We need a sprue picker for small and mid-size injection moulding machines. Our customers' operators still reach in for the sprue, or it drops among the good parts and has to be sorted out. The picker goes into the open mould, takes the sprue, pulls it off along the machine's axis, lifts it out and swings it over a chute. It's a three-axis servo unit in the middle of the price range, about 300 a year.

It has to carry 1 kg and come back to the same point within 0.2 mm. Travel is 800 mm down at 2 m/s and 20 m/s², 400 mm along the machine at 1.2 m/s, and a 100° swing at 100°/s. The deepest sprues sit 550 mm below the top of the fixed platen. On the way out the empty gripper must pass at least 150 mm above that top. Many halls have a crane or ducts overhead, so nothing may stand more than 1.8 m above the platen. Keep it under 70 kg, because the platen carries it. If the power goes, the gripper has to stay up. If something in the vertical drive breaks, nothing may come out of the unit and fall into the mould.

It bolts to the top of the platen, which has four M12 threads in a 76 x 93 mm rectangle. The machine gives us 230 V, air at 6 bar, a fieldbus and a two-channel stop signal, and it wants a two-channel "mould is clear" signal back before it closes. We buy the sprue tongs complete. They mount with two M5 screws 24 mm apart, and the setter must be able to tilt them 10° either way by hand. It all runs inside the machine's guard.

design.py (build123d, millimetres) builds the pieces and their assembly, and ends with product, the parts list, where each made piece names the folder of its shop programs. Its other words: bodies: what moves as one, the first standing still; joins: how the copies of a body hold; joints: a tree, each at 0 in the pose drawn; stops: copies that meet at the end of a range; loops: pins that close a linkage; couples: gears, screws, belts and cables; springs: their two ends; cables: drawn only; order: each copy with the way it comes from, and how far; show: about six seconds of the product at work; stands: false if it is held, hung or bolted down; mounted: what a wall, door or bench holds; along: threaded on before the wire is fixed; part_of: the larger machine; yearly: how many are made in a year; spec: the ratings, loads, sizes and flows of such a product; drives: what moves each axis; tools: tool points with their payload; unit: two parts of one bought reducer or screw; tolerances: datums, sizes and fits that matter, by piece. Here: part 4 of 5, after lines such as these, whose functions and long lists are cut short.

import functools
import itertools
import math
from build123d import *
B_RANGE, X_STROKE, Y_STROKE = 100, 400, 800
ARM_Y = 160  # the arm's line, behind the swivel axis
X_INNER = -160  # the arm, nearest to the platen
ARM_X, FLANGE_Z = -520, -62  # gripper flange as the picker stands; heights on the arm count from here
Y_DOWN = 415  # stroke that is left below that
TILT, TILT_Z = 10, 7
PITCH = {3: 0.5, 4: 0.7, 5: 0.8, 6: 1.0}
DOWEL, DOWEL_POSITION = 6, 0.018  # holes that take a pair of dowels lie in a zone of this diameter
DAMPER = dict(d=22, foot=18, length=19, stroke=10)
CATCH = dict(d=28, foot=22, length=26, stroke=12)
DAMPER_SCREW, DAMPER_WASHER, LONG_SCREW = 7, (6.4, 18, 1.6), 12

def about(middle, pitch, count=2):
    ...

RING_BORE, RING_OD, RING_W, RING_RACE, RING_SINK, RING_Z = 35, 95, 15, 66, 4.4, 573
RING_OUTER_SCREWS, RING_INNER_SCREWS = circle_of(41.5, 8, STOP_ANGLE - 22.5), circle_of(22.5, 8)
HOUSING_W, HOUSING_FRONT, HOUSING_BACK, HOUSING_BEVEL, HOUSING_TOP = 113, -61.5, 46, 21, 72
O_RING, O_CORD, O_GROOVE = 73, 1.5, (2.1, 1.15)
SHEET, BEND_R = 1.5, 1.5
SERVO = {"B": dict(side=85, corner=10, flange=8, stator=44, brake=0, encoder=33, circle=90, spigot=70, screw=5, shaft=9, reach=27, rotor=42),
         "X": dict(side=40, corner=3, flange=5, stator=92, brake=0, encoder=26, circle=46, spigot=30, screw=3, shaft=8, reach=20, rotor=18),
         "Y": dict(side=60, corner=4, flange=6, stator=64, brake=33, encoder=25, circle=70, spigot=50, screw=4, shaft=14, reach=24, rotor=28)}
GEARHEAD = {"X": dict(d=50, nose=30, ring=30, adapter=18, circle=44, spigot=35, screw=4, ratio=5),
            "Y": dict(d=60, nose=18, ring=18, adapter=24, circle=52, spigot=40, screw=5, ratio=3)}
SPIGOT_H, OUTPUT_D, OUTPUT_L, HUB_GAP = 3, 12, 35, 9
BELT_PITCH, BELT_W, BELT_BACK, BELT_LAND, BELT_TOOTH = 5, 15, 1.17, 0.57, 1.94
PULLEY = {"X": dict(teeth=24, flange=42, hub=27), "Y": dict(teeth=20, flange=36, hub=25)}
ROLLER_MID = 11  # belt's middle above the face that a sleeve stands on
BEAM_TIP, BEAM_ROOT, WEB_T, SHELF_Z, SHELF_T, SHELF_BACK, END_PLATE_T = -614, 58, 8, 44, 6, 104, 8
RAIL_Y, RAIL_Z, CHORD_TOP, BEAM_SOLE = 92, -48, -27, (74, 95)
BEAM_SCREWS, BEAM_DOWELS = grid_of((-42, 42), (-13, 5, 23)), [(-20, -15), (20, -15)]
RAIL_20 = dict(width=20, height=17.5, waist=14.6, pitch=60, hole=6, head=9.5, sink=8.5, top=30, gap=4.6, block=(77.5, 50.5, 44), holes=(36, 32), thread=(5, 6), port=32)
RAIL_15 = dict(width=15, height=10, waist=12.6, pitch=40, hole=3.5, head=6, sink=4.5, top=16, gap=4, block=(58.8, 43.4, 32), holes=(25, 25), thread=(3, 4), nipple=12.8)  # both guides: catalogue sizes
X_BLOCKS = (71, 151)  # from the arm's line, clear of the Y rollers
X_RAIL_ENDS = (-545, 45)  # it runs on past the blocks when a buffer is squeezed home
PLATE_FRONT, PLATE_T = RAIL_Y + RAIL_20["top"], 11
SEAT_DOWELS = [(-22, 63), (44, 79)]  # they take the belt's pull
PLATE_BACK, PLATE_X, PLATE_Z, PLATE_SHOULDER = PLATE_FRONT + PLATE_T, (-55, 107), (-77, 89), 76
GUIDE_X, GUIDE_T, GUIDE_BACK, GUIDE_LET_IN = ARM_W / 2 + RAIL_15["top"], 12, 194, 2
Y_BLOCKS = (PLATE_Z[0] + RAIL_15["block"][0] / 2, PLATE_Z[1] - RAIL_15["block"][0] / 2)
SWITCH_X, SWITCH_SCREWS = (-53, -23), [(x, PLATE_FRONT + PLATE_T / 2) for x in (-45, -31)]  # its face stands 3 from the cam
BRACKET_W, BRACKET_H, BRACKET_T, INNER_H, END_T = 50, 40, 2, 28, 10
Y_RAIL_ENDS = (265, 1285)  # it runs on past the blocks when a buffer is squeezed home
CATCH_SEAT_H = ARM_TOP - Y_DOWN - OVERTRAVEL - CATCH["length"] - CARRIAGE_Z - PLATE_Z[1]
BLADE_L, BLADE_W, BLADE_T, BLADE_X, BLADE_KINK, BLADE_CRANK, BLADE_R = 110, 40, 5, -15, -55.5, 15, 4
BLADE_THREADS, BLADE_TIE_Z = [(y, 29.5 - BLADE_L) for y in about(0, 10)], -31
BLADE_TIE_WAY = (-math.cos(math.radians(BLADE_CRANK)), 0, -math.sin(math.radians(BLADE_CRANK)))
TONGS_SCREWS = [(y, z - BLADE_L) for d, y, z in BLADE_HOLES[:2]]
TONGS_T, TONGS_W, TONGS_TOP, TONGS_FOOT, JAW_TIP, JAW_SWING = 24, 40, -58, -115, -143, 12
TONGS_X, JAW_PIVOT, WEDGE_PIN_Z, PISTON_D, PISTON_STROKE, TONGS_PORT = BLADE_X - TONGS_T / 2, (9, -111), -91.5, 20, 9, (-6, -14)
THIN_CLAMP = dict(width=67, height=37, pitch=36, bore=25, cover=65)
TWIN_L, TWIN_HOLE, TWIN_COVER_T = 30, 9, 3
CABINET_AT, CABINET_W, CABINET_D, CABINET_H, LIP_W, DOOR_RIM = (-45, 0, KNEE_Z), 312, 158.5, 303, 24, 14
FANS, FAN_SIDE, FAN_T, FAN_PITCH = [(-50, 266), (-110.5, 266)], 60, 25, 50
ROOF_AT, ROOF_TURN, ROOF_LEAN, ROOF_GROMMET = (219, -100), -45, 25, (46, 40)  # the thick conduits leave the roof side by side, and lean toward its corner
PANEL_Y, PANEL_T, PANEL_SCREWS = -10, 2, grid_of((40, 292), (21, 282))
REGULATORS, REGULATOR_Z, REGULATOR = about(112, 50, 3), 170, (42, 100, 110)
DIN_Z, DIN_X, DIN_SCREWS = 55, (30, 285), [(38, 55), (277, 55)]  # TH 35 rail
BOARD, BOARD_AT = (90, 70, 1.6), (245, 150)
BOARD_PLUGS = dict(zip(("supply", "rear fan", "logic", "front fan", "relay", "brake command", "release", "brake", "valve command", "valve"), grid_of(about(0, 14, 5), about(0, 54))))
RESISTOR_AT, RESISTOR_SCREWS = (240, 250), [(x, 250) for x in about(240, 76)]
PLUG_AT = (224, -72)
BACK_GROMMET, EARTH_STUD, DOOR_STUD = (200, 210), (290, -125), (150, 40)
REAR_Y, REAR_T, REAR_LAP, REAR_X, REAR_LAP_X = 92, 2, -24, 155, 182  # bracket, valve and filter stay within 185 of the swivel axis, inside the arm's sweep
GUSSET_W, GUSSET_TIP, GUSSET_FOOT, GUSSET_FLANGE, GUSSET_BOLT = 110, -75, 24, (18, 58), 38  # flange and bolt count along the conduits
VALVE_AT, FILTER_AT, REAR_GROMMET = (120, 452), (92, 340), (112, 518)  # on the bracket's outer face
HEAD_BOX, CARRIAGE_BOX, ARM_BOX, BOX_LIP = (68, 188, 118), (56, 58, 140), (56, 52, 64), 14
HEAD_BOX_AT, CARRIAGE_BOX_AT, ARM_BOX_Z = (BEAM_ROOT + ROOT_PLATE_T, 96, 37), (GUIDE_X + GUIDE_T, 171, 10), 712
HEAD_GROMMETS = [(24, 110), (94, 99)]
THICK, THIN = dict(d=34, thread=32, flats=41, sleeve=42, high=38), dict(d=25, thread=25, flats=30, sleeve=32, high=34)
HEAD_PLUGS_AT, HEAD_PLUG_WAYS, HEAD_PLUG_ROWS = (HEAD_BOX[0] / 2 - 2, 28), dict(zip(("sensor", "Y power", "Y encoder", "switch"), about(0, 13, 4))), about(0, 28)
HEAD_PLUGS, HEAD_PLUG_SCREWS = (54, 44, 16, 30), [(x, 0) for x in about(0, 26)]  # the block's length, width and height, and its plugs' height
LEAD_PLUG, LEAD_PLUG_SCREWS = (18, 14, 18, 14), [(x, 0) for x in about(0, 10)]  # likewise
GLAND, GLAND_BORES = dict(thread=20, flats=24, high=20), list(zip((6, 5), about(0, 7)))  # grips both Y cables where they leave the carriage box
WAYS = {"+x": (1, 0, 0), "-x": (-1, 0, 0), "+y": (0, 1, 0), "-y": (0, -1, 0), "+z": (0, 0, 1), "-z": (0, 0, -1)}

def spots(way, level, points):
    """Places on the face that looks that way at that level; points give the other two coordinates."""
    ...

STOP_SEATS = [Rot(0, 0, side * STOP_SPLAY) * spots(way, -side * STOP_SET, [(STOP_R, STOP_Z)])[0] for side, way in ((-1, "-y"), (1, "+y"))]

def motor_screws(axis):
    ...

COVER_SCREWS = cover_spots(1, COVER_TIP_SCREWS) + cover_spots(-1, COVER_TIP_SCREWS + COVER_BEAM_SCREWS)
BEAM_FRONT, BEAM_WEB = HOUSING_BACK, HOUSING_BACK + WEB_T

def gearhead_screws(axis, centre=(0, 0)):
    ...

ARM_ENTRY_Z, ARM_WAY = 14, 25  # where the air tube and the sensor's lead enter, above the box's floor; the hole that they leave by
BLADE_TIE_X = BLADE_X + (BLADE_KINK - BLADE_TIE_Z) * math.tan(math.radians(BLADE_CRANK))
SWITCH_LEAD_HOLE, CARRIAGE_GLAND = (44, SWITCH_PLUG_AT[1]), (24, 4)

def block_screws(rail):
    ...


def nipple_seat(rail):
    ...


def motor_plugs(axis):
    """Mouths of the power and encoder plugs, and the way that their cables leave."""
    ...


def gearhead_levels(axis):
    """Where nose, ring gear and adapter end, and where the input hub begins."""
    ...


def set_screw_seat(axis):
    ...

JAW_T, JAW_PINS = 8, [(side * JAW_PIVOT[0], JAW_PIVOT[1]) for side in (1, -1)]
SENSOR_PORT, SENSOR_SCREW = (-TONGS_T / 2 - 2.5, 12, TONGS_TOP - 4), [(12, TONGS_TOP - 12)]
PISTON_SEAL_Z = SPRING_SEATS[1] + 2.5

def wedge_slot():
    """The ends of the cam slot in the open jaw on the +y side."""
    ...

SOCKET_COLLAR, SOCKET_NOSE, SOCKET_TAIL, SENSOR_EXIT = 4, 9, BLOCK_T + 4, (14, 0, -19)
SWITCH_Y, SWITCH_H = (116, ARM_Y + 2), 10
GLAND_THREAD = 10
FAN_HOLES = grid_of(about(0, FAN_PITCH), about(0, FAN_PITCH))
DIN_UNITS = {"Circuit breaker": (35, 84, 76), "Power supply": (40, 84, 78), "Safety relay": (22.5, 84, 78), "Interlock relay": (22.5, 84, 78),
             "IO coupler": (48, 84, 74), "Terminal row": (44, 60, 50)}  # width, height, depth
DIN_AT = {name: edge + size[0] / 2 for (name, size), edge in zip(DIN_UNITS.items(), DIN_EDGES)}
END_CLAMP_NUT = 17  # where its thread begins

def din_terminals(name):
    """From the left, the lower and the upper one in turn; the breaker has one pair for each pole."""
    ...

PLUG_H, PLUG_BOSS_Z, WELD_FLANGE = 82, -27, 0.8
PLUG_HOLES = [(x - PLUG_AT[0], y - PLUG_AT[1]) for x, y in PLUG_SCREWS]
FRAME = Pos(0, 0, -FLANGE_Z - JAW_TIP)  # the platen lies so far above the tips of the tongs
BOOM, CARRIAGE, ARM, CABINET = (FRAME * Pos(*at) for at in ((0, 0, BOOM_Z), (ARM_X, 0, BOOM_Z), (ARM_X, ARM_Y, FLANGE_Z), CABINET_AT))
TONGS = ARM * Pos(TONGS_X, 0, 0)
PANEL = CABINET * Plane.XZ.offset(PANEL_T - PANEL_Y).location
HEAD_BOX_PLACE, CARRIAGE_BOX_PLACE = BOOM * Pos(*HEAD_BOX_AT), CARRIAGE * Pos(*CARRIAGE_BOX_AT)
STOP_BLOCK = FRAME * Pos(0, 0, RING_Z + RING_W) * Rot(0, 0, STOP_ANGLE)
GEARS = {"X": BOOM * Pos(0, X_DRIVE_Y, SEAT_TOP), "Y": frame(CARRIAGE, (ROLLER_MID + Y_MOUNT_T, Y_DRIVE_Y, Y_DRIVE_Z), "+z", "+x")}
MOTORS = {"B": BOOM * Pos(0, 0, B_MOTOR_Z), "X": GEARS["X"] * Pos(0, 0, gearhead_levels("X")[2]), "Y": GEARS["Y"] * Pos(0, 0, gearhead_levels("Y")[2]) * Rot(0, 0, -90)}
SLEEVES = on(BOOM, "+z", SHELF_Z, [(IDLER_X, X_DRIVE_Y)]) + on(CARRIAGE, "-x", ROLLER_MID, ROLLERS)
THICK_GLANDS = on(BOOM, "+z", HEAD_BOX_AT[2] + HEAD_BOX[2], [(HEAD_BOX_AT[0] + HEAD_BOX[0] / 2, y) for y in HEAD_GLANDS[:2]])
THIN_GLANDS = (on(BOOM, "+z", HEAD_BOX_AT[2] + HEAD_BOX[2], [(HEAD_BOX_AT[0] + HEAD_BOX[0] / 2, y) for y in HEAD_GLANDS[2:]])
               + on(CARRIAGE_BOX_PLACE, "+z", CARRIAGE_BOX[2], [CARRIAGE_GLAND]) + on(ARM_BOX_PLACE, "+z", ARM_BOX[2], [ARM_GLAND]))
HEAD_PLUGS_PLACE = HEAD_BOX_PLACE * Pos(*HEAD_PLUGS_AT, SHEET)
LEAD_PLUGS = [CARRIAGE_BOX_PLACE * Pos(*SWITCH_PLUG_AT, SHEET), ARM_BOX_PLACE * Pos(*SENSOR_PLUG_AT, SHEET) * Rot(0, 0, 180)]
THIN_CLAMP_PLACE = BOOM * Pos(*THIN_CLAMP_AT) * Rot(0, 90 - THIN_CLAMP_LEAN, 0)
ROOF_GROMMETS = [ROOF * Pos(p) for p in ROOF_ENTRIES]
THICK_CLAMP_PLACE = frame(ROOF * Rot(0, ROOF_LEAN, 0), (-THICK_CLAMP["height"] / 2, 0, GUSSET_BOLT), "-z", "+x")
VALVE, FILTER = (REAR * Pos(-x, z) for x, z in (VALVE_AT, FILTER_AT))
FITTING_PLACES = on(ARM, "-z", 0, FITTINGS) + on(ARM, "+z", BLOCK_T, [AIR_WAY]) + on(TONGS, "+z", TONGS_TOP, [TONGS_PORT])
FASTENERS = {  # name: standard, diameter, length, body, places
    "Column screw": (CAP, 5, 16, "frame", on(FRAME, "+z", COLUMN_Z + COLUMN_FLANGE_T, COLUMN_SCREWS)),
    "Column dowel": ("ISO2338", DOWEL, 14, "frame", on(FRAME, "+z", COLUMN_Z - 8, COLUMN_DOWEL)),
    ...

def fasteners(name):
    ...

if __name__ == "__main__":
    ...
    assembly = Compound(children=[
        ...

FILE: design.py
        *fasteners("Top plate screw"),  # Top plate screw
        *fasteners("Tilt bracket screw"),  # Tilt bracket screw
        *fasteners("Cam screw"),  # Cam screw
        *fasteners("Blanking screw"),  # Blanking screw
        *fasteners("Arm box screw"),  # Arm box screw
        *fasteners("Arm hood nut"),  # Arm hood nut
        *fasteners("Arm hood screw"),  # Arm hood screw
        *fasteners("Sensor plug screw"),  # Sensor plug screw
        *fasteners("Tilt pivot screw"),  # Tilt pivot screw
        *fasteners("Tilt washer"),  # Tilt washer
        *fasteners("Tilt screw"),  # Tilt screw
        *fasteners("Blade screw"),  # Blade screw
        *fasteners("Tongs screw"),  # Tongs screw
        *fasteners("Sensor screw"),  # Sensor screw
    ])


# ---------------------------------------------------------------- product
ALU, STEEL, CRS = "aluminium 6061-T6", "steel C45", "steel DC01"
GREY, BLACK, BRIGHT = "#dfe3e2 paint", "#1c1d1f paint", "aluminium"
MADE = {"Pedestal": ("aluminium A356", "#c6cbca paint"), "Torque column": (STEEL, "blackened steel"), "Swivel housing": (ALU, BRIGHT), "Reducer cup": (ALU, BLACK),
        "Clamp ring": (STEEL, "blackened steel"), "Motor flange": (ALU, BLACK), "Swivel cover": (CRS, "#3cc3a0 paint"), "Boom beam": ("aluminium 6063-T6", BRIGHT),
        "Boom cover": ("ABS", "#e2e5e5 plastic"), "Tip plate": (ALU, BRIGHT), "Root plate": (ALU, BRIGHT), "Drive seat": (ALU, BRIGHT), "X striker": (STEEL, "zinc steel"),
        "Tensioner": (STEEL, "blackened steel"), "Roller sleeve": (STEEL, "blackened steel"), "Bearing spacer": (STEEL, "blackened steel"), "Idler sleeve": (STEEL, "blackened steel"),
        "Roller": (ALU, BRIGHT), "Belt bed": (STEEL, "zinc steel"), "Belt clamp": (ALU, "#45474a paint"), "Carriage plate": (ALU, BRIGHT), "Guide plate": (ALU, BRIGHT), "Drive mount": (ALU, BRIGHT), "Catch seat": (ALU, BRIGHT),
        "Arm profile": ("aluminium 6063-T6", BRIGHT), "Top plate": (STEEL, "zinc steel"), "Bottom plate": (ALU, BRIGHT), "Stop dog": (ALU, BRIGHT), "Switch cam": (CRS, "zinc steel"),
        "Outer bracket": (CRS, "#4a4d4f paint"), "Inner bracket": (CRS, "zinc steel"), "Gripper flange": (STEEL, "zinc steel"), "Blade": ("mild steel S235", "zinc steel"),
        "Head box": (CRS, BLACK), "Head box hood": (CRS, BLACK), "Carriage box": (CRS, BLACK), "Carriage box hood": (CRS, BLACK), "Arm box": (CRS, BLACK), "Arm box hood": (CRS, BLACK),
        "Cabinet": (CRS, GREY), "Door": (CRS, GREY), "Rating plate": ("aluminium 5052-H32", "#d5d9d8 paint"),
        "Mounting plate": ("galvanised steel DX51D", "zinc steel"), "Rear bracket": (CRS, BLACK), "Conduit gusset": (CRS, BLACK), "Distribution board": ("FR4", "green plastic"),
        "Swivel stop block": (STEEL, "blackened steel")}


def xyz(link, point=(0, 0, 0)):
    return [round(v, 3) for v in (link * Pos(*point)).position]


def heading(link, way=(0, 0, 1)):
    return [round(a - b, 3) for a, b in zip(xyz(link, way), xyz(link))]


def threads(places, d, depth, pitch=None, male=False):
    return [{"male": male, "d": d, "pitch": pitch or PITCH[d], "from": xyz(p), "to": xyz(p, (0, 0, -depth))} for p in places]


def bought(name, material, finish, grams, **more):
    return {"bought": name, "material": material, "finish": finish, "grams": grams, **more}


def servo(axis, name, grams):
    pieces = {"motor housing": ("aluminium", BLACK), "stator": ("copper", "copper"), "rotor": ("steel", "bright steel"), "encoder": ("aluminium", "#2b2c2f paint"), "brake": ("steel", BLACK)}
    unit = {f"{axis} {part}": bought(name, *look, weight) for (part, look), weight in zip(pieces.items(), grams)}
    if axis == "B":
        unit["B rotor"]["threads"] = threads(spots("-z", -SERVO["B"]["reach"], [(0, 0)]), 4, 9)
    return unit


def gearhead(axis, name, grams):
    pieces = {"gearhead nose": ("aluminium", BLACK), "ring gear": ("steel", "bright steel"), "gearhead adapter": ("aluminium", BLACK), "planet carrier": ("steel", "bright steel"), "sun wheel": ("steel", "bright steel")}
    unit = {f"{axis} {part}": bought(name, *look, weight) for (part, look), weight in zip(pieces.items(), grams)}
    unit[f"{axis} gearhead nose"]["threads"] = threads(spots("-z", 0, gearhead_screws(axis)), GEARHEAD[axis]["screw"], 10)
    unit[f"{axis} gearhead adapter"]["threads"] = threads(spots("+z", gearhead_levels(axis)[2], motor_screws(axis)), SERVO[axis]["screw"], 10)
    return unit


def guide(axis, name, rail, grams):
    tapped_holes = threads(spots("+z", rail["top"], block_screws(rail)), *rail["thread"]) + (threads(nipple_seat(rail), 3, 4.5) if "nipple" in rail else [])
    return {f"{axis} rail": bought(name, "bearing steel", "ground steel", grams[0]),
            f"{axis} ball block": bought(name, "bearing steel", "ground steel", grams[1], threads=tapped_holes)}


def conduit_fitting(size, conduit, grams):
    d, origin = conduit["thread"], [Pos()]
    return {f"{size} conduit fitting": bought(f"corrugated conduit fitting M{d} for {conduit['d']} mm conduit", "pa6", "black plastic", grams[0], threads=threads(origin, d, GLAND_THREAD, 1.5, True)),
            f"{size} lock nut": bought(f"lock nut M{d} x 1.5 for conduit fittings", "pa6", "black plastic", grams[1], threads=threads([Pos(0, 0, 6)], d, 6, 1.5))}


def damper(size, joules, screw, grams):
    name = f"elastomer profile damper {size['d']} x {size['length']}, stroke {size['stroke']}, {joules}, with its M6 screw"
    return bought(name, "TPE", "black rubber", grams, threads=threads([Pos()], 6, screw, male=True))


def pulley(axis, grams):
    name = f"timing pulley HTD 5M, {PULLEY[axis]['teeth']} teeth, 15 mm belt, bore 12, keyway"
    return bought(name, "aluminium 6061", BRIGHT, grams, threads=threads(set_screw_seat(axis), 5, (PULLEY[axis]["hub"] - OUTPUT_D) / 2 - 1.8))


def designation(standard, d, length):
    return f"{standard} {'' if standard == 'ISO2338' else 'M'}{d}" + (f"x{length}" if length else "")


SWIVEL_BEARING, STRAIN_WAVE = "bolted crossed roller bearing 35 x 95 x 15, static 22.3 kN", "strain wave reducer, cup component set 20, 100 to 1, 40 N m, with Oldham coupling"
STEADY_BEARING, FLANGE_SOCKET = "thin section ball bearing 30 x 42 x 7, static 2.9 kN", "sensor panel socket M8, 3 poles, 24 V, with its nut"
Y_GUIDE = f"profile rail miniature 15, {Y_RAIL_ENDS[1] - Y_RAIL_ENDS[0]:g} long, with two long ball blocks and angled grease nipples, 6.37 kN"
Y_BELT, SPRUE_TONGS = "timing belt HTD 5M, 15 wide, chloroprene with glass cords, open, 1330 long, 266 teeth", "pneumatic sprue tongs, 20 mm piston, single acting, 6 bar, serrated jaws, 75 N a jaw, with 24 V sensor"
CONNECTOR = "heavy-duty connector size 6 B, 250 V 16 A, mains, stop circuit and fieldbus"
BOUGHT = {
    "Swivel stop": damper(DAMPER, "11.5 J", DAMPER_SCREW, 9),
    "Swivel bearing outer ring": bought(SWIVEL_BEARING, "bearing steel", "ground steel", 371),
    "Swivel bearing inner ring": bought(SWIVEL_BEARING, "bearing steel", "ground steel", 249, threads=threads(spots("+z", RING_W, RING_INNER_SCREWS), 4, RING_W)),
    "Steady bearing inner ring": bought(STEADY_BEARING, "bearing steel", "ground steel", 10),
    "Steady bearing outer ring": bought(STEADY_BEARING, "bearing steel", "ground steel", 12),
    "Shaft seal": bought("rotary shaft seal 30 x 47 x 7, type A, nbr", "rubber", "black rubber", 16),
    "Flange O-ring": {"bought": f"ORING {O_RING}x{O_CORD}"},
    "Circular spline": bought(STRAIN_WAVE, "cast iron", "grey steel", 130),
    "Flexspline": bought(STRAIN_WAVE, "alloy steel", "bright steel", 56),
    "Wave generator": bought(STRAIN_WAVE, "bearing steel", "bright steel", 84),
    "Friction shim": bought("diamond-coated friction shim 16 x 30 x 0.15 for reducer size 20, friction 0.5", "steel", "nickel", 0.5),
    "Wave generator key": bought("shaft key 3 wide, 3 high, 10 long, round ends", "steel", "bright steel", 0.7),
    "Wave generator washer": bought("large or penny washer ISO7093 M4, 12 x 1, zinc steel", "steel", "zinc steel", 0.8),
    **servo("B", "flat AC servo motor 230 V 200 W, 0.64 N m, 3000 rpm, multi-turn absolute encoder", (450, 900, 380, 270)),
    **servo("X", "AC servo motor 40 mm 230 V 200 W, 0.42 N m, 4500 rpm, multi-turn absolute encoder", (140, 360, 170, 70)),
    **servo("Y", "AC servo motor 60 mm 230 V 400 W, 1.27 N m, 3000 rpm rated and 5000 at most, multi-turn absolute encoder, spring-applied brake 24 V 1.3 N m", (230, 560, 300, 110, 450)),
    **gearhead("X", "planetary gearbox 50 mm, 5 to 1, 12 N m, with clamp hub", (150, 110, 50, 150, 50)),
    **gearhead("Y", "planetary gearbox 60 mm, 3 to 1, 28 N m, with clamp hub", (180, 170, 170, 170, 110)),
    **guide("X", f"profile rail 20, {X_RAIL_ENDS[1] - X_RAIL_ENDS[0]:g} long, with two ball blocks, 17.8 kN", RAIL_20, (1305, 300)),
    **guide("Y", Y_GUIDE, RAIL_15, (1080, 92)),
    "X grease nipple": bought("grease nipple DIN 71412 A, M6, straight", "steel", "zinc steel", 2.5, threads=threads([Pos()], 6, 5.5, male=True)),
    "Y grease nipple": bought(Y_GUIDE, "steel", "zinc steel", 1, threads=threads([Pos()], 3, 3, male=True)),
    "Cover washer": bought("flat rubber washer M4, 8 x 1, EPDM", "rubber", "grey rubber", 0.05),
    "X buffer": damper(DAMPER, "11.5 J", DAMPER_SCREW, 9),
    "Y buffer": damper(DAMPER, "11.5 J", LONG_SCREW, 10),
    "Catch buffer": damper(CATCH, "29 J, 46 J as an emergency stop", CATCH_SEAT_H + LONG_SCREW, 18),
    "Buffer washer": bought("large or penny washer ISO7093 M6, 18 x 1.6, zinc steel", "steel", "zinc steel", 2.8),
    "Pulley": pulley("X", 59),
    "Small pulley": pulley("Y", 41),
    "Idler": bought("toothed idler HTD 5M, 24 teeth, 15 mm belt, flanged, bored for two bearings 6800", "aluminium 6061", BRIGHT, 40),
    "Pulley key": bought("shaft key 4 wide, 4 high, 20 long, round ends", "steel", "bright steel", 2.4),
    "X belt": bought("timing belt HTD 5M, 15 wide, polyurethane with steel cords, endless, 1295 long, 259 teeth", "rubber", "black rubber", 80, flexible=True),
    # The Y belt is one belt; its loop rides with the carriage and its run with the arm
    "Y belt loop": bought(Y_BELT, "rubber", "black rubber", 8, flexible=True),
    "Y belt run": bought(Y_BELT, "rubber", "black rubber", 72, flexible=True),
    "Bearing inner ring": {"bought": "BEARING 6800"},
    "Bearing outer ring": {"bought": "BEARING 6800"},
    "Clear switch": bought("inductive safety switch 24 V, flat housing, sure up to 4 mm on steel", "pbt", "#3a3c3e plastic", 20),
    "Push-in fitting": bought("push-in pneumatic fitting M5, 4 mm tube, straight, round body, 10 bar", "brass", "nickel", 5, threads=threads([Pos()], 5, 4, male=True)),
    "Tongs body": bought(SPRUE_TONGS, "aluminium", BLACK, 98, threads=threads(spots("+x", TONGS_T / 2, TONGS_SCREWS), 5, 6.5) + threads(spots("+z", TONGS_TOP, [TONGS_PORT]), 5, 5.5)
                         + threads(spots("-x", -TONGS_T / 2, SENSOR_SCREW), 3, 4)),
    "Tongs piston": bought(SPRUE_TONGS, "steel", "bright steel", 17),
    "Tongs seal": bought(SPRUE_TONGS, "rubber NBR", "black rubber", 0.1),
    "Tongs spring": bought(SPRUE_TONGS, "spring steel", "bright steel", 1),
    "Tongs jaw": bought(SPRUE_TONGS, "steel", "blackened steel", 28),
    "Tongs pin": bought(SPRUE_TONGS, "steel", "bright steel", 2),
    "Sprue sensor": bought(SPRUE_TONGS, "pbt", "grey plastic", 4),
    "Twin clamp": bought("twin pipe clamp DIN 3015-3, group 3, for 25 mm", "pp", "black plastic", 35),
    "Twin clamp cover": bought("cover plate for twin pipe clamp DIN 3015-3, group 3", "steel", BLACK, 44),
    "Roof clamp": bought("twin pipe clamp DIN 3015-3, group 5, for 34 mm", "pp", "black plastic", 75),
    "Roof clamp cover": bought("cover plate for twin pipe clamp DIN 3015-3, group 5", "steel", BLACK, 70),
    "Head plug block": bought("connector block with two keyed motor plugs 250 V 10 A and two sensor plugs 24 V each way", "pa6", "black plastic", 90, threads=threads(spots("-z", 0, HEAD_PLUG_SCREWS), 3, 6)),
    "Lead plug block": bought("connector block with one keyed sensor plug 24 V each way", "pa6", "black plastic", 9, threads=threads(spots("-z", 0, LEAD_PLUG_SCREWS), 3, 6)),
    "Cable gland": bought("split cable gland M20 for two cables, 5 and 6 mm", "pa6", "black plastic", 11, threads=threads([Pos()], GLAND["thread"], GLAND_THREAD, 1.5, True)),
    "Cable gland nut": bought("lock nut M20 x 1.5 for cable glands", "pa6", "black plastic", 2, threads=threads([Pos(0, 0, 6)], GLAND["thread"], 6, 1.5)),
    "Sensor socket": bought(FLANGE_SOCKET, "brass", "nickel", 6, threads=threads([Pos(0, 0, SOCKET_TAIL)], 8, SOCKET_TAIL, 0.5, True) + threads([Pos(0, 0, -SOCKET_COLLAR)], 8, SOCKET_NOSE - SOCKET_COLLAR, 1, True)),
    "Socket nut": bought(FLANGE_SOCKET, "brass", "nickel", 1, threads=threads([Pos(0, 0, 2.5)], 8, 2.5, 0.5)),
    "Sensor plug": bought("angled sensor plug M8, 3 poles, 24 V, with its coupling nut", "pa6", "black plastic", 4, threads=threads([Pos(0, 0, -SOCKET_COLLAR)], 8, SOCKET_NOSE - SOCKET_COLLAR + 0.5, 1)),
    **conduit_fitting("Thick", THICK, (28, 6)),
    **conduit_fitting("Thin", THIN, (15, 4)),
    "Grommet": bought("open grommet, bore 15, for 1.5 mm sheet with a hole of 20", "rubber", "black rubber", 2),
    "Switch lead grommet": bought("open grommet, bore 4, for 1.5 mm sheet with a hole of 6", "rubber", "black rubber", 0.1),
    "Arm grommet": bought("open grommet, bore 10, for a 4 mm wall with a hole of 14", "rubber", "black rubber", 1),
    "Blade grommet": bought("sleeve grommet, bore 4, for a 5 mm wall with a hole of 5.5", "rubber", "black rubber", 0.1),
    "Conduit grommet": bought("membrane grommet for a 34 mm conduit, for 1.5 mm sheet with a hole of 46", "rubber", "black rubber", 5),
    "Bracket grommet": bought("open grommet, bore 15, for 2 mm sheet with a hole of 20", "rubber", "black rubber", 2),
    "Fan": bought("axial fan 60 x 60 x 25, 24 V 2 W, 38 m3/h, with M4 inserts", "pbt", "black plastic", 64, threads=threads(spots("-z", 0, FAN_HOLES), 4, 4)),
    "Servo regulator": bought("servo regulator 230 V 400 W, 2.8 A, 9 A peak, with safe torque off and fieldbus", "aluminium", "#55595c paint", 850),
    "DIN rail": bought("top-hat rail TH 35 x 7.5, 255 long", "steel", "zinc steel", 85),
    "Circuit breaker": bought("circuit breaker 230 V C 6 A, two poles, for DIN rail", "pa6", "light grey plastic", 230),
    "Power supply": bought("power supply 230 V to 24 V 3.2 A 75 W, for DIN rail", "aluminium", BRIGHT, 420),
    "Safety relay": bought("safety relay 24 V, two channels, with instant and 0.3 s delayed contacts, for DIN rail", "pa6", "yellow plastic", 180),
    "Interlock relay": bought("safety relay 24 V, two channels, for DIN rail", "pa6", "yellow plastic", 180),
    "IO coupler": bought("fieldbus coupler 24 V with 8 inputs and 8 outputs, for DIN rail", "pc", "light grey plastic", 160),
    "Terminal row": bought("row of six spring terminals 2.5 mm2, for DIN rail: the third and fourth feed through, the other four are earth terminals joined by the rail", "pa6", "grey plastic", 70),
    "End clamp": bought("end clamp for DIN rail, with an M3 thread", "pa6", "grey plastic", 12, threads=threads([Pos(0, 0, END_CLAMP_NUT)], 3, END_CLAMP_NUT - 7.5)),
    "Braking resistor": bought("braking resistor 100 ohm 60 W, aluminium housed", "aluminium", BRIGHT, 90),
    "Earth lug": bought("ring terminal M5, 2.5 mm2", "copper", "tin", 2),
    "Door earth stud": bought("weld stud ISO 13918 PT, M5 x 10", "mild steel", "copper", 2, threads=threads([Pos(0, 0, 10)], 5, 10 - WELD_FLANGE, male=True)),
    "Connector housing": bought(CONNECTOR, "aluminium", "#3d4042 paint", 260, threads=threads(spots("+z", 0, PLUG_HOLES), 4, 10)),
    "Connector insert": bought(CONNECTOR, "pc", "grey plastic", 70),
    "Connector cap": bought(CONNECTOR, "brass", "nickel", 25),
    "Connector lever": bought(CONNECTOR, "steel", "#4a4d4f paint", 45),
    "Gripper valve": bought("pneumatic solenoid valve 3/2, G1/8, bistable, two coils 24 V DC 3 W in one head with one plug, with fittings and silencer", "aluminium", BRIGHT, 150),
    "Filter regulator": bought("filter regulator G1/8, 0.5 to 8 bar, with gauge", "aluminium", "grey plastic", 160),
}
PIECES = {**{name: {"folder": name.lower().replace(" ", "_"), "material": material, "finish": finish} for name, (material, finish) in MADE.items()}, **BOUGHT,
          **{name: {"bought": designation(*row[:3])} for name, row in FASTENERS.items()}}
PIECES["Tilt screw"]["finish"] = "zinc steel"
PIECES["Boom cover screw"]["bought"] += " with a polyamide locking patch, DIN 267-28"


def one(*names):
    return [f"{name}-1" for name in names]


def nos(name, *numbers):
    return [f"{name}-{k}" for k in numbers]


def every(name):
    return nos(name, *range(1, len(FASTENERS[name][4]) + 1))


def motor_of(axis):
    return one(*(f"{axis} {part}" for part in ("motor housing", "stator", "encoder") + ("brake",) * (axis == "Y")))


def gearhead_of(axis):
    return one(*(f"{axis} {part}" for part in ("gearhead nose", "ring gear", "gearhead adapter")))


COVER_WASHERS = nos("Cover washer", *range(1, len(COVER_SCREWS) + 1))
BODIES = {
    "frame": one("Pedestal"),
    "boom": one("Swivel housing", "Swivel bearing inner ring", "Reducer cup", "Shaft seal", "Steady bearing outer ring", "Flange O-ring", "Circular spline", "Motor flange", "Swivel cover", "Boom beam", "Boom cover",
                "Tip plate", "Root plate", "Drive seat", "X rail", "X belt", "Tensioner", "Idler sleeve", "Bearing spacer", "Head box", "Head box hood", "Head plug block", "Twin clamp")
    + motor_of("B") + motor_of("X") + gearhead_of("X") + nos("X buffer", 1, 2) + nos("Bearing inner ring", 1, 2) + nos("Thick conduit fitting", 1, 2) + nos("Thick lock nut", 1, 2)
    + nos("Thin conduit fitting", 1, 2) + nos("Thin lock nut", 1, 2) + nos("Grommet", 2, 3) + nos("Twin clamp cover", 1, 2) + COVER_WASHERS,
    "B rotor": one("B rotor", "Wave generator", "Wave generator key", "Wave generator washer"),
    "X rotor": one("X rotor", "X sun wheel"),
    "X pulley": one("Pulley", "Pulley key", "X planet carrier"),
    "idler": one("Idler") + nos("Bearing outer ring", 1, 2),
    "carriage": one("Carriage plate", "Guide plate", "Drive mount", "Belt bed", "Belt clamp", "Clear switch", "Y belt loop", "Carriage box", "Carriage box hood") + motor_of("Y") + gearhead_of("Y")
    + nos("X ball block", 1, 2) + nos("Y ball block", 1, 2) + nos("X striker", 1, 2) + nos("X grease nipple", 1, 2) + nos("Y grease nipple", 1, 2) + nos("Roller sleeve", 1, 2) + nos("Bearing spacer", 2, 3) + nos("Bearing inner ring", 3, 4, 5, 6)
    + one("Y buffer", "Buffer washer", "Catch buffer", "Catch seat", "Cable gland", "Cable gland nut", "Lead plug block", "Switch lead grommet") + ["Thin conduit fitting-3", "Thin lock nut-3"],
    "Y rotor": one("Y rotor", "Y sun wheel"),
    "Y pulley": ["Small pulley-1", "Pulley key-2", "Y planet carrier-1"],
    "lower roller": ["Roller-1", *nos("Bearing outer ring", 3, 4)],
    "upper roller": ["Roller-2", *nos("Bearing outer ring", 5, 6)],
    "arm": one("Arm profile", "Y rail", "Y belt run", "Top plate", "Bottom plate", "Switch cam", "Outer bracket", "Inner bracket", "Arm box", "Arm box hood", "Arm grommet", "Stop dog")
    + nos("Belt bed", 2, 3) + nos("Belt clamp", 2, 3) + ["Thin conduit fitting-4", "Thin lock nut-4", "Lead plug block-2"],
    "gripper": one("Gripper flange", "Blade", "Tongs body", "Tongs spring", "Sprue sensor", "Sensor socket", "Socket nut", "Sensor plug", "Blade grommet") + nos("Tongs pin", 1, 2)
    + nos("Push-in fitting", *range(1, len(FITTING_PLACES) + 1)),
    "piston": one("Tongs piston", "Tongs seal"),
    "rear jaw": ["Tongs jaw-1"],
    "front jaw": ["Tongs jaw-2"],
}
for fastener, row in FASTENERS.items():
    BODIES[row[3]] += every(fastener)


def spindle(name, on_body, place):
    return {"name": name, "type": "hinge", "on": on_body, "moves": name, "at": xyz(place), "axis": heading(place)}


X_RANGE = [ARM_X - X_INNER, ARM_X - X_INNER + X_STROKE]
Y_RANGE = [Y_DOWN - Y_STROKE, Y_DOWN]
# The controller swings B only while the clear switch reports the arm raised; a lowered arm would meet platen and pedestal.
JOINTS = [
    {"name": "B", "type": "hinge", "on": "frame", "moves": "boom", "at": xyz(FRAME, (0, 0, RING_Z + RING_W / 2)), "axis": [0, 0, -1], "range": [0, B_RANGE]},
    {"name": "X", "type": "slide", "on": "boom", "moves": "carriage", "at": xyz(CARRIAGE, (sum(X_BLOCKS) / 2, PLATE_FRONT, RAIL_Z)), "axis": [-1, 0, 0], "range": X_RANGE},
    {"name": "Y", "type": "slide", "on": "carriage", "moves": "arm", "at": xyz(CARRIAGE, (GUIDE_X, ARM_Y, sum(Y_BLOCKS) / 2)), "axis": [0, 0, -1], "range": Y_RANGE},
    {"name": "tilt", "type": "hinge", "on": "arm", "moves": "gripper", "at": xyz(ARM, (0, 0, TILT_Z)), "axis": [0, 1, 0], "range": [-TILT, TILT], "holds_by": ["Tilt washer-1", "Outer bracket-1"]},
    {"name": "grip", "type": "slide", "on": "gripper", "moves": "piston", "at": xyz(TONGS, (0, 0, PISTON_SEAL_Z)), "axis": [0, 0, -1], "range": [0, PISTON_STROKE]},
    {"name": "rear jaw", "type": "hinge", "on": "gripper", "moves": "rear jaw", "at": xyz(TONGS, (0, *JAW_PINS[0])), "axis": [-1, 0, 0], "range": [0, JAW_SWING]},
    {"name": "front jaw", "type": "hinge", "on": "gripper", "moves": "front jaw", "at": xyz(TONGS, (0, *JAW_PINS[1])), "axis": [1, 0, 0], "range": [0, JAW_SWING]},
    spindle("B rotor", "boom", MOTORS["B"]), spindle("X rotor", "boom", MOTORS["X"]), spindle("X pulley", "boom", GEARS["X"]), spindle("idler", "boom", SLEEVES[0] * Pos(0, 0, ROLLER_MID)),
    spindle("Y rotor", "carriage", MOTORS["Y"]), spindle("Y pulley", "carriage", GEARS["Y"]),
    spindle("lower roller", "carriage", SLEEVES[1] * Pos(0, 0, ROLLER_MID)), spindle("upper roller", "carriage", SLEEVES[2] * Pos(0, 0, ROLLER_MID)),
]
SLOT_WAY = (wedge_slot()[1] - wedge_slot()[0]).normalized()
BELT_FEED = {axis: BELT_PITCH * wheel["teeth"] / 360 for axis, wheel in PULLEY.items()}  # mm a degree


def put(copies, way=None, travel=60, **more):
    step = {"put": [copies] if isinstance(copies, str) else list(copies), **more}
    return {**step, "from": list(WAYS.get(way, way)), "travel": travel} if way else step


def drive_in(*names, travel=0):
    """Steps that fit these sets of fasteners, each along its own axis."""
    steps = []
    for name in names:
        standard, _, length, _, places = FASTENERS[name]
        ways = {}
        for copy, place in zip(every(name), places):
            ways.setdefault(tuple(heading(place, (0, 0, -1 if standard in ("STANDOFF", "STUD") else 1))), []).append(copy)
        steps += [put(copies, way, max(length + 3, 8, travel)) for way, copies in ways.items()]
    return steps


def glands(size, *numbers):
    return [put(nos(f"{size} conduit fitting", *numbers), "+z", 20), put(nos(f"{size} lock nut", *numbers), "-z", 12)]


def roller(copy, first, way, back):
    """A wheel with its two bearings, built aside."""
    rings = lambda k: [f"Bearing inner ring-{k}", f"Bearing outer ring-{k}"]
    return {"group": copy, "steps": [put(copy), put(rings(first), back, 10), put(f"Bearing spacer-{(first + 1) // 2}", way, 20), put(rings(first + 1), way, 10)]}


def blocks_of(axis):
    return nos(f"{axis} ball block", 1, 2) + nos("Y grease nipple", 1, 2) * (axis == "Y")


def rail_screws(axis, way, along):
    """The screws that the ball blocks leave free go in first; the blocks are pushed aside for the others."""
    rail, blocks, k = (RAIL_20, [ARM_X + x for x in X_BLOCKS], 0) if axis == "X" else (RAIL_15, [xyz(CARRIAGE)[2] + z for z in Y_BLOCKS], 2)
    copies, places = every(f"{axis} rail screw"), FASTENERS[f"{axis} rail screw"][4]
    covered = [c for c, p in zip(copies, places) if any(abs(xyz(p)[k] - at) < (rail["block"][0] + rail["head"]) / 2 for at in blocks)]
    return [put([c for c in copies if c not in covered], way, 30), put(covered, way, 30, aside={c: along for c in blocks_of(axis)})]


def conduit_box(name, inward, out):
    """A box with the nuts for its hood pressed in, built aside."""
    return {"group": f"{name} box", "steps": [put(f"{name} box-1"), put(every(f"{name} hood nut"), path=[inward, out])]}


def gear_unit(axis):
    return gearhead_of(axis) + one(f"{axis} planet carrier", f"{axis} sun wheel")


TONGS_UNIT = one("Tongs body", "Tongs piston", "Tongs seal", "Tongs spring", "Sprue sensor") + nos("Tongs jaw", 1, 2) + nos("Tongs pin", 1, 2)
ORDER = [
    put("Pedestal-1"), *drive_in("Column dowel"), put("Torque column-1", "+z", 30), *drive_in("Column screw"),
    put(one("Swivel bearing outer ring", "Swivel bearing inner ring"), "+z", 170), *drive_in("Outer ring screw"), put("Swivel stop block-1", "+z", 10), *drive_in("Swivel stop screw"),
    *[put(f"Swivel stop-{k + 1}", tuple(heading(STOP_BLOCK * seat)), 10) for k, seat in enumerate(STOP_SEATS)],
    {"group": "swivel housing", "steps": [put("Swivel housing-1"), *drive_in("Beam dowel")]}, put("@swivel housing", "+z", 170), *drive_in("Inner ring screw"),
    {"group": "reducer cup", "steps": [put("Reducer cup-1"), put(one("Steady bearing inner ring", "Steady bearing outer ring"), "+z", 60), put("Shaft seal-1", "+z", 55), put("Flange O-ring-1", "+z", 5)]},
    put("@reducer cup", "+z", 60),
    put("Friction shim-1", "+z", 45), put(one("Circular spline", "Flexspline"), "+z", 45), *drive_in("Spline screw"), put("Clamp ring-1", "+z", 40), *drive_in("Flexspline screw"),
    put("Motor flange-1", "+z", 15), *drive_in("Flange screw"),
    {"group": "B motor", "steps": [put(motor_of("B") + ["B rotor-1"]), put("Wave generator key-1", "+x", 8), put("Wave generator-1", "-z", 20), put("Wave generator washer-1", "-z", 5), *drive_in("Wave generator screw")]},
    put("@B motor", "+z", 45), *drive_in("B motor screw"), put("Swivel cover-1", "-y", 110), *drive_in("Swivel cover screw"),
    {"group": "beam", "steps": [put("Boom beam-1"), *drive_in("Seat dowel")]}, put("@beam", "+y", 40), *drive_in("Beam screw"),
    put(["X rail-1", *blocks_of("X")], "+y", 40), *rail_screws("X", "+y", [250, 0, 0]),
    {"group": "root plate", "steps": [put("Root plate-1"), put("X buffer-2", "-x", 12)]}, put("@root plate", "+x", 30), *drive_in("Root plate screw"),
    {"group": "tip plate", "steps": [put("Tip plate-1"), put("X buffer-1", "+x", 12)]}, put("@tip plate", "-x", 25), *drive_in("Tip plate screw"),
    put("Idler sleeve-1", "+z", 10), roller("Idler-1", 1, "+z", "-z"), put("@Idler-1", "+z", 30), put("Tensioner-1", "+y", 40), *drive_in("Idler washer", "Idler screw"),
    put("Idler jack nut-1", "+y", 40), *drive_in("Idler jack screw"),
    {"group": "X drive", "steps": [put("Drive seat-1"), put(gear_unit("X"), "+z", 45), *drive_in("X gearhead screw"), put("Pulley key-1", path=[[6, 0, 0], [0, 0, -50]]), put("Pulley-1", "-z", 40),
                                   put("X set screw-1", "+x", 8), put(motor_of("X") + ["X rotor-1"], "+z", 30), *drive_in("X motor screw", travel=135)]},
    put("@X drive", "+z", 60), put("X belt-1", in_place="wound"), *drive_in("Seat screw"),  # the endless belt is looped round the pulley as the drive is lowered
    {"group": "Y drive", "steps": [put("Drive mount-1"), put(gear_unit("Y"), "+x", 45), *drive_in("Y gearhead screw"), put("Pulley key-2", path=[[0, 0, 6], [-40, 0, 0]]), put("Small pulley-1", "-x", 40),
                                   *drive_in("Y set screw"), put(nos("Roller sleeve", 1, 2), "-x", 10), roller("Roller-1", 3, "-x", "+x"), put("@Roller-1", "-x", 30),
                                   roller("Roller-2", 5, "-x", "+x"), put("@Roller-2", "-x", 30), *drive_in("Roller washer", "Roller screw"),
                                   put(motor_of("Y") + ["Y rotor-1"], "+x", 35), *drive_in("Y motor screw")]},

    {"group": "carriage", "steps": [put("Carriage plate-1"), put("Guide plate-1", "+y", 20), *drive_in("Guide screw"), put("@Y drive", "-y", 30), *drive_in("Drive mount screw"),
                                    put("X striker-1", "-x", 10), put("X striker-2", "+x", 10), *drive_in("Striker screw"), put(nos("X grease nipple", 1, 2), "+y", 10),
                                    put("Buffer washer-1", "-z", 5), put("Y buffer-1", "-z", 15), put("Catch seat-1", "+z", 5), put("Catch buffer-1", "+z", 30)]},
    put("@carriage", "+y", 90), *drive_in("X block screw"),
    put("Belt bed-1", path=[[0, -2.2, 0], [0, 0, 50]]), put("Belt clamp-1", path=[[60, 0, 0], [0, 40, 0]]), *drive_in("X clamp screw"),
    {"group": "arm", "steps": [put("Arm profile-1"), put(["Y rail-1", *blocks_of("Y")], "+x", 20), *rail_screws("Y", "+x", [0, 0, 250]), put("Stop dog-1", "+x", 20), *drive_in("Dog screw"),
                               put("Top plate-1", "+z", 10), *drive_in("Top plate screw"), put("Bottom plate-1", "-z", 10), put("Outer bracket-1", "-z", 10), put("Inner bracket-1", "-z", 45),
                               *drive_in("Tilt bracket screw"), put("Switch cam-1", "-x", 10), *drive_in("Cam screw", "Blanking screw"), put(nos("Belt bed", 2, 3), "-y", 25), *drive_in("Bed screw"),
                               conduit_box("Arm", [0, -3, 0], [40, 0, 0]), put("@Arm box", "+y", 10), *drive_in("Arm box screw"),
                               put("Arm grommet-1", "+y", 10), *glands("Thin", 4), put("Lead plug block-2", "+x", 40), *drive_in("Sensor plug screw"),
                               put("Arm box hood-1", "+y", 70), *drive_in("Arm hood screw")]},
    put("@arm", path=[[-18, 0, 0], [0, 80, 0]]), put(every("Y block screw"), path=[[20, 0, 0], [0, 80, 0]]), put(one("Y belt loop", "Y belt run"), in_place="threaded"),
    put(nos("Belt clamp", 2, 3), "-y", 20), *drive_in("Y clamp screw"), put("Belt jack nut-1", "-y", 20), *drive_in("Belt jack screw"), put("Clear switch-1", "+z", 10), *drive_in("Switch screw"),
    {"group": "gripper", "steps": [put("Gripper flange-1"), put("Sensor socket-1", "-z", 18), put("Socket nut-1", "+z", 8), put(nos("Push-in fitting", 1, 2, 3), "-z", 8), put("Push-in fitting-4", "+z", 8),
                                   put("Blade-1", "-z", 20), put("Blade grommet-1", BLADE_TIE_WAY, 8),
                                   put(every("Blade screw"), path=[[0, 0, -21], [45, 0, 0]]),  # a ball-end key reaches the two over the crank
                                   {"group": "tongs", "steps": [put(TONGS_UNIT), *drive_in("Sensor screw"), put("Push-in fitting-5", "+z", 8)]}, put("@tongs", "-x", 30), *drive_in("Tongs screw"),
                                   put("Sensor plug-1", "-z", 8)]},
    put("@gripper", "-z", 40), *drive_in("Tilt pivot screw", "Tilt washer", "Tilt screw"),
    conduit_box("Carriage", [-3, 0, 0], [0, 45, 0]), put("@Carriage box", "+x", 80), *drive_in("Carriage box screw"),
    put("Lead plug block-1", "+y", 70), *drive_in("Switch plug screw"), *glands("Thin", 3), put("Cable gland-1", "-z", 15), put("Cable gland nut-1", "+z", 12), put("Switch lead grommet-1", "+z", 10),
    put("Carriage box hood-1", "+x", 70), *drive_in("Carriage hood screw"),
    conduit_box("Head", [-3, 0, 0], [0, 200, 0]), put("@Head box", "+x", 20), *drive_in("Head box screw"), put("Head plug block-1", "+y", 100), *drive_in("Head plug screw"),
    put(nos("Grommet", 2, 3), "-x", 8), *glands("Thick", 1, 2), *glands("Thin", 1, 2),
    put("Head box hood-1", "+x", 80), *drive_in("Head hood screw"),
    put("Boom cover-1", path=[[-12, 0, 0], [0, -150, 0]]), put(COVER_WASHERS[:1], "+z", 5), put(COVER_WASHERS[1:], "-z", 5), *drive_in("Boom cover screw"),
    {"group": "panel", "steps": [put("Mounting plate-1"), *drive_in("Board standoff", "Unit nut"), put(["DIN rail-1", "Braking resistor-1", *nos("Servo regulator", 1, 2, 3)], "-y", 10), *drive_in("Unit screw", travel=125),
                                 *[put(copy, "+x", 280) for copy in ["End clamp-1", *one(*DIN_UNITS), "End clamp-2"]], *drive_in("End clamp screw", travel=120), put("Distribution board-1", "-y", 10), *drive_in("Board screw")]},
    {"group": "cabinet", "steps": [put("Cabinet-1"), put(every("Clinch nut")[:-4], path=[[0, 0, -5], [0, -170, 0]]), put(every("Clinch nut")[-4:-2], path=[[0, 5, 0], [40, 0, 0], [0, -30, 0]]),
                                   put(every("Clinch nut")[-2:], path=[[-5, 0, 0], [0, -30, 0]]), *drive_in("Panel standoff", "Earth stud"), put("Rating plate-1", "-x", 5), put("Grommet-1", "+y", 10),
                                   put(one("Connector housing", "Connector insert", "Connector cap", "Connector lever"), "-z", 20), *drive_in("Plug screw"), put("Earth lug-1", "+z", 15), *drive_in("Earth nut")]},
    put("@cabinet", "-y", 80), *drive_in("Cabinet screw", travel=170), put(nos("Fan", 1, 2), path=[[30, 0, 0], [0, -170, 0]]), *drive_in("Fan screw"),
    put("@panel", "-y", 170), *drive_in("Panel screw", travel=170), put(nos("Conduit grommet", 1, 2), "+z", 10),
    {"group": "rear bracket", "steps": [put("Rear bracket-1"), *drive_in("Valve nut", "Filter nut"), put("Bracket grommet-1", "+y", 10)]},
    put("@rear bracket", path=[[3, 0, 0], [0, 200, 0]]), *drive_in("Rear bracket screw"), put("Conduit gusset-1", "+z", 20), *drive_in("Roof screw"),
    put(one("Gripper valve", "Filter regulator"), "+y", 10), *drive_in("Valve screw", "Filter screw", travel=130),
    *[put(copy, tuple(heading(THICK_CLAMP_PLACE)), 10) for copy in one("Roof clamp", "Roof clamp cover")], *drive_in("Roof clamp screw"),
    put("Roof clamp nut-1", path=[heading(THICK_CLAMP_PLACE, (0, 0, -14)), [0, 0, 60]]),
    {"group": "door", "steps": [put("Door-1"), put("Door earth stud-1", "+y", 15), put("Earth lug-2", "+y", 15), *drive_in("Door earth nut")]}, put("@door", "-y", 30), *drive_in("Door screw"),
    *[put(copy, tuple(heading(THIN_CLAMP_PLACE)), 10) for copy in one("Twin clamp", "Twin clamp cover")], *drive_in("Twin clamp screw"),  # once the conduits are laid
    *[put(copy, tuple(heading(THIN_CLAMP_PLACE, (0, 0, -1))), 15) for copy in ("Twin clamp cover-2", "Twin clamp nut-1")],
]
JOINS = [
    ["Column dowel-1", "Pedestal-1", "press"], ["Steady bearing outer ring-1", "Reducer cup-1", "press"],
    *[[copy, "Swivel housing-1", "press"] for copy in every("Beam dowel")], ["Shaft seal-1", "Reducer cup-1", "press"],
    *[[f"Bearing outer ring-{k + 1}", wheel, "press"] for k, wheel in enumerate(["Idler-1"] * 2 + ["Roller-1"] * 2 + ["Roller-2"] * 2)],
    ["X sun wheel-1", "X rotor-1", "clamp"], ["Y sun wheel-1", "Y rotor-1", "clamp"],
    *[[copy, "Cabinet-1", "press"] for copy in every("Clinch nut") + every("Panel standoff") + every("Earth stud")], *[[copy, "Mounting plate-1", "press"] for copy in every("Board standoff")],
    ["Rating plate-1", "Cabinet-1", "glue"], *[[copy, "Tongs body-1", "press"] for copy in nos("Tongs pin", 1, 2)],
    *[[copy, "Boom beam-1", "press"] for copy in every("Seat dowel")], ["Door earth stud-1", "Door-1", "weld"],
    *[[copy, "Mounting plate-1", "press"] for copy in every("Unit nut")], *[[copy, "Rear bracket-1", "press"] for copy in every("Valve nut") + every("Filter nut")],
    *[[copy, f"{name} box-1", "press"] for name in ("Head", "Carriage", "Arm") for copy in every(f"{name} hood nut")],
]


def dowel_holes(way, level, points):
    return [{"at": xyz(place), "size": "H7", "position": DOWEL_POSITION} for place in spots(way, level, points)]


TOLERANCES = {"Swivel housing": {"features": dowel_holes("+y", HOUSING_BACK - DOWEL / 2, BEAM_DOWELS)},
              "Boom beam": {"features": dowel_holes("+y", BEAM_WEB - WEB_T / 2, BEAM_DOWELS) + dowel_holes("+z", SHELF_Z - SHELF_T / 2, SEAT_DOWELS)},
              "Drive seat": {"features": dowel_holes("+z", SHELF_Z + DOWEL / 2, SEAT_DOWELS)}}


# ---------------------------------------------------------------- cables
def points_of(link):
    return lambda *point: Vector(xyz(link, point))


on_frame, on_panel, on_valve, on_filter, on_boom, on_carriage, on_arm = map(points_of, (FRAME, PANEL, VALVE, FILTER, BOOM, CARRIAGE, ARM))
RISE, FALL, BEND = Vector(0, 0, 1), Vector(0, 0, -1), 4.2  # bend radius, in diameters
SOCKET = 17  # a conduit ends so deep in its fitting


def laid(body, d, *corners):
    """Stations of a cable that runs straight from corner to corner, and round each."""
    ways = [(b - a).normalized() for a, b in zip(corners, corners[1:])]
    wanted = [0, *(BEND * d * math.tan(math.radians(a.get_angle(b)) / 2) for a, b in zip(ways, ways[1:])), 0]
    room = [min(1, ((b - a).length - 0.5) / (p + q)) for a, b, p, q in zip(corners, corners[1:], wanted, wanted[1:])]
    stations = [(body, corners[0], ways[0])]
    for k, (corner, before, after) in enumerate(zip(corners[1:], ways, ways[1:])):
        reach = wanted[k + 1] * min(room[k:k + 2])
        stations += [(body, corner - before * reach, before), (body, corner + after * reach, after)]
    return stations + [(body, corners[-1], ways[-1])]


def cable(d, colour, stations):
    return {"d": d, "finish": f"{colour} plastic", "through": [[body, [round(v, 2) for v in at], [round(v, 3) for v in Vector(way).normalized()]] for body, at, way in stations]}


def at_fitting(body, place, conduit, way):
    """A conduit's end in its fitting, and the fitting's mouth."""
    return [(body, Vector(xyz(place, (0, 0, z))), way) for z in (conduit["high"] - SOCKET, conduit["high"] + 3)][::int(way.Z)]


def thick_conduit(k):
    arch = [("frame", on_frame(*at), Vector(way)) for at, way in THICK_ARCHES[k]]
    entry = ROOF_GROMMETS[k] * Rot(0, ROOF_LEAN, 0)
    held = [("frame", Vector(xyz(entry, (0, 0, z))), Vector(heading(entry))) for z in (-14, GUSSET_FLANGE[1])]
    return held + arch + at_fitting("boom", THICK_GLANDS[k], THICK, FALL)


def thin_conduit(k, body, arch):
    clamp = THIN_CLAMP_PLACE * Pos(0, about(0, THIN_CLAMP["pitch"])[k], THIN_CLAMP["height"] / 2)
    held = [("boom", Vector(xyz(clamp, (x, 0, 0))), Vector(heading(clamp, (-1, 0, 0)))) for x in (TWIN_L / 2, -1.5 * TWIN_L)]
    return at_fitting("boom", THIN_GLANDS[k], THIN, RISE) + held + arch + at_fitting(body, THIN_GLANDS[k + 2], THIN, FALL)


THICK_ARCHES = [[((271, -192, 850), (0, 0, 1)), ((188, -78, 1030), (-1, 1.35, 0))], [((311, -152, 846), (0, 0, 1)), ((218, -44, 1020), (-1, 1.15, 0))]]
CARRIAGE_ARCH = [("carriage", on_frame(-403, 168, 977), Vector(-0.55, 0, -0.85))]
ARM_ARCH = [("arm", on_frame(-482, 208, 1096), Vector(-0.62, 0.05, -0.78)), ("arm", on_frame(-546, 210, 875), FALL)]
THICK_WAYS, CARRIAGE_WAY, ARM_WAY_IN = [thick_conduit(k) for k in (0, 1)], thin_conduit(0, "carriage", CARRIAGE_ARCH), thin_conduit(1, "arm", ARM_ARCH)


def within(conduit, across, outward):
    """Stations of a cable in a conduit, so far beside its middle."""
    normals = [Vector(0, 1, 0).cross(way).normalized() for _, _, way in conduit]
    return [(body, at + n * outward + way.cross(n).normalized() * across, way) for (body, at, way), n in zip(conduit, normals)]


def under(station, level):
    _, at, way = station
    return at + way * (level.Z - at.Z) / way.Z


def from_cabinet(d, k, seat, *corners):
    """From the corners in the cabinet up through a thick conduit into the head box."""
    way = within(THICK_WAYS[k], *seat)
    return laid("frame", d, *corners, under(way[0], corners[-1]), way[0][1])[:-1] + way


def to_plug(d, stations, plug, drop=40, lift=12):
    """From a conduit's end down, and aslant into a plug that points up."""
    body, end, _ = stations[-1]
    return stations + laid(body, d, end, end + FALL * drop, plug + RISE * lift, plug)[1:]


def by_head_plugs(d, colour, stations, name, conduit, seat):
    """The fixed cable as far as the head box's plug block, and the stations of the flexing one from there through a thin conduit."""
    first, second = (Vector(xyz(HEAD_PLUGS_PLACE, (HEAD_PLUG_WAYS[name], y, sum(HEAD_PLUGS[2:])))) for y in HEAD_PLUG_ROWS)
    way = within(conduit, *seat)
    return cable(d, colour, to_plug(d, stations, first)), laid("boom", d, second, second + RISE * 12, way[0][1] + FALL * 36, way[0][1])[:-1] + way


def lead_plug(k):
    """The mouths of a lead's plug block, and the way that the lead goes on."""
    length, _, height, plug = LEAD_PLUG
    return Vector(xyz(LEAD_PLUGS[k], (0, 0, height + plug))), Vector(xyz(LEAD_PLUGS[k], (length / 2 + plug, 0, ARM_ENTRY_Z - SHEET))), Vector(heading(LEAD_PLUGS[k], (1, 0, 0)))


def down_to(d, stations, *corners):
    """From a conduit's end straight down, and on by the corners."""
    return stations + laid(stations[-1][0], d, stations[-1][1], under(stations[-1], corners[0]), *corners)[1:]


def motor_cables(axis, k):
    """Power (k = 0) or encoder cable (k = 1), from the regulator's plug to the motor's."""
    n, d, side = "BXY".index(axis), (6, 5)[k], (-1, 1)[k]
    socket = (REGULATORS[n] + 5, REGULATOR_Z + REGULATOR[2] / 2 + 8, (40, 75)[k])
    run = from_cabinet(d, n // 2, (3.5 * side, (-3.5, 3.5, 0)[n]), on_panel(*socket), on_panel(socket[0], 270 - 7 * n, socket[2]))
    mouth, wall = Vector(xyz(MOTORS[axis], motor_plugs(axis)[0][k])), HEAD_BOX_AT[0]
    if axis == "Y":
        fixed, run = by_head_plugs(d, "black", run, ("Y power", "Y encoder")[k], CARRIAGE_WAY, (3.5 * side, 0))
        level = on_carriage(130, 170 + 3.5 * side, -40 + 4 * side)
        return [fixed, cable(d, "black", down_to(d, run, level, mouth - Vector(30, 0, 0), mouth))]
    y, z = HEAD_GROMMETS[n]
    if axis == "B":
        return [cable(d, "black", down_to(d, run, on_boom(wall - 15, y, z + 3.2 * side), mouth + Vector(25, 0, 0), mouth))]
    return [cable(d, "black", down_to(d, run, on_boom(wall + 34, y + 3.2 * side, z + 3.2 * side), on_boom(mouth.X, y + 3.2 * side, z + 1.5 * side), mouth))]


def terminal(name, k, beside=0):
    x, y, z = din_terminals(name)[k]
    return DIN_AT[name] + x, DIN_Z + y + beside, z - 2


def board_plug(name):
    return BOARD_AT[0] + BOARD_PLUGS[name][0], BOARD_AT[1] + BOARD_PLUGS[name][1], 8 - PANEL_T + BOARD[2]


def regulator_plug(n, side, pin):
    """On its front: mains on the left (side -1), logic on the right."""
    return REGULATORS[n] + 10 * side, REGULATOR_Z + 6 * pin, REGULATOR[1] + 14


def wire(d, colour, *corners):
    return cable(d, colour, laid("frame", d, *[on_panel(*c) for c in corners]))


def hop(d, colour, start, end, level):
    return wire(d, colour, start, (*start[:2], level), (*end[:2], level), end)


def from_connector(d, colour, pin, end, level):
    start = (PLUG_AT[0] + pin[0], 34 - PLUG_H, PANEL_Y - PANEL_T - PLUG_AT[1] + pin[1])
    rise = [(*start[:1], end[1], start[2])] if level is None else [(start[0], 12, start[2]), (start[0], 48, level), (*end[:2], level)]
    return wire(d, colour, start, *rise, end)


# Brown passes the breaker's left pole and blue its right one; each upper terminal takes two wires
MAINS = [wiring for k, colour in enumerate(("brown", "blue")) for wiring in (
    from_connector(3, colour, (9 * k, 0), terminal("Terminal row", 2 * k + 4), None),
    hop(3, colour, terminal("Terminal row", 2 * k + 5), terminal("Circuit breaker", 2 * k), 86 + 4 * k),
    hop(3, colour, terminal("Circuit breaker", 2 * k + 1, -1.6), terminal("Power supply", 5 - 2 * k), 88 - 6 * k),
    hop(3, colour, terminal("Circuit breaker", 2 * k + 1, 1.6), regulator_plug(0, -1, k - 3), 126 + 4 * k),
    *[hop(3, colour, regulator_plug(n, -1, k + 2 * n - 1), regulator_plug(n + 1, -1, k + 2 * n - 1), 138) for n in (0, 1)])]
EARTH_WIRE = (EARTH_STUD[0] - 20, 4, PANEL_Y - PANEL_T - EARTH_STUD[1])
EARTH_FROM, DOOR_FROM = terminal("Terminal row", 10), terminal("Terminal row", 3)
DOOR_WIRE = (DOOR_STUD[0] + 20, DOOR_STUD[1], CABINET_D + PANEL_Y - PANEL_T - WELD_FLANGE - 2.5)
EARTH = [from_connector(3, "yellow", (9, 9), terminal("Terminal row", 8), None),
         wire(3, "yellow", EARTH_FROM, (*EARTH_FROM[:2], EARTH_WIRE[2]), (EARTH_FROM[0], *EARTH_WIRE[1:]), EARTH_WIRE),
         hop(3, "yellow", terminal("Terminal row", 9), regulator_plug(2, -1, -3), 126), hop(3, "yellow", terminal("Terminal row", 11), terminal("Power supply", 7), 102),
         hop(3, "yellow", regulator_plug(2, -1, -2), regulator_plug(1, -1, -2), 138), hop(3, "yellow", regulator_plug(1, -1, 3), regulator_plug(0, -1, 3), 138),
         wire(3, "yellow", DOOR_FROM, (*DOOR_FROM[:2], 135), (290, DOOR_FROM[1], 135), (290, *DOOR_WIRE[1:]), DOOR_WIRE)]  # its loop lets the door be set aside
CONTROL = [hop(4, "grey", terminal("Power supply", 9), board_plug("supply"), 94), hop(4, "grey", board_plug("relay"), terminal("Safety relay", 5), 100),
           hop(4, "grey", terminal("Safety relay", 3), board_plug("release"), 106), hop(4, "grey", regulator_plug(2, 1, 1), board_plug("brake command"), 130),
           hop(3, "grey", terminal("Safety relay", 2), terminal("Interlock relay", 2), 84), hop(4, "grey", terminal("Interlock relay", 3), terminal("IO coupler", 3), 84),
           hop(4, "grey", terminal("IO coupler", 9), board_plug("valve command"), 82),
           hop(4, "grey", board_plug("logic"), regulator_plug(2, 1, -1), 130), hop(4, "grey", terminal("Safety relay", 1), regulator_plug(0, 1, -3), 130),
           hop(4, "green", terminal("IO coupler", 7), regulator_plug(2, 1, -3), 130), *[hop(4, "grey", regulator_plug(n, 1, 2 * n + 1), regulator_plug(n + 1, 1, 2 * n + 1), 129) for n in (0, 1)],
           from_connector(4, "grey", (-9, 18), terminal("Safety relay", 0), 112), from_connector(4, "grey", (-9, 9), terminal("Interlock relay", 4), 102),
           from_connector(4, "green", (0, 18), terminal("IO coupler", 11), 106),
           *[wire(3, "white", (REGULATORS[2] + 5 + s, REGULATOR_Z + REGULATOR[2] / 2 + 8, 10), (REGULATORS[2] + 5 + s, RESISTOR_AT[1] - s, 10), (RESISTOR_AT[0] - 31, RESISTOR_AT[1] - s, 10)) for s in (-4, 4)]]
FAN_LEADS = [wire(2.5, "black", plug, (*plug[:2], depth), (plug[0], z + 13, depth), (SHEET + FAN_T, z + 13, PANEL_Y - PANEL_T - y))
             for plug, depth, (y, z) in zip(map(board_plug, ("rear fan", "front fan")), (30, 122), FANS)]
BRAKE_LEAD = wire(3, "grey", board_plug("brake"), (*board_plug("brake")[:2], 48), (200, 246, 48), (REGULATORS[2] + 10, 246, 48), (REGULATORS[2] + 10, REGULATOR_Z + REGULATOR[2] / 2 + 8, 48))


def behind_cabinet(rise):
    """Corners from the cabinet's back wall to the rear bracket's inner face, so far above the middle of their grommets."""
    (x, z), (rear_x, rear_z) = BACK_GROMMET, REAR_GROMMET
    return [on_panel(x, z + rise, PANEL_Y - PANEL_T - 14), on_frame(rear_x, REAR_Y - 16, rear_z + rise)]


VALVE_PLUG = on_valve(47, 38, 9)
VALVE_LEAD = cable(4, "black", laid("frame", 4, on_panel(*board_plug("valve")), on_panel(*board_plug("valve")[:2], 26), on_panel(BACK_GROMMET[0], BACK_GROMMET[1] + 3, 26), *behind_cabinet(3),
                                    on_frame(REAR_GROMMET[0], REAR_Y + 20, REAR_GROMMET[1] + 3), VALVE_PLUG + RISE * 30, VALVE_PLUG))


def signal_lead(start, seat):
    return from_cabinet(3, 1, seat, on_panel(*start), on_panel(*start[:2], 118), on_panel(215 + seat[0], 110, 118), on_panel(250, 222 + seat[0], 84))


def switch_leads():
    fixed, run = by_head_plugs(3, "light grey", signal_lead(terminal("Interlock relay", 1), (5.5, -6)), "switch", CARRIAGE_WAY, (0, 6))
    (first, second, way), port = lead_plug(0), (SWITCH_X[1], SWITCH_Y[0] + 5, PLATE_Z[1] + SWITCH_H / 2)
    roof = Vector(xyz(CARRIAGE_BOX_PLACE, (*SWITCH_LEAD_HOLE, CARRIAGE_BOX[2])))
    outside = [on_carriage(*c) for c in ((62, 104, 160), (30, 102, 100), (0, *port[1:]), port)]  # in front of the catch buffer
    return [fixed, cable(3, "light grey", to_plug(3, run, first)), cable(3, "light grey", laid("carriage", 3, second, second + way * 11, roof + FALL * 40, roof + RISE * 22, *outside))]


def through_blade(y, end):
    """Corners under the gripper flange, through a hole in the blade and down to the tongs."""
    slope = math.tan(math.radians(BLADE_CRANK))
    height = lambda x: BLADE_TIE_Z + (x - BLADE_TIE_X) * slope
    return [on_arm(0, y, height(0)), on_arm(TONGS_X + end[0], y, height(TONGS_X + end[0])), on_arm(TONGS_X + end[0], *end[1:])]


def down_the_arm(x, y):
    """Corners inside the arm, from its grommet to its foot."""
    return [on_arm(x, y, ARM_BOX_Z + ARM_ENTRY_Z), on_arm(0, y, BRACKET_H)]
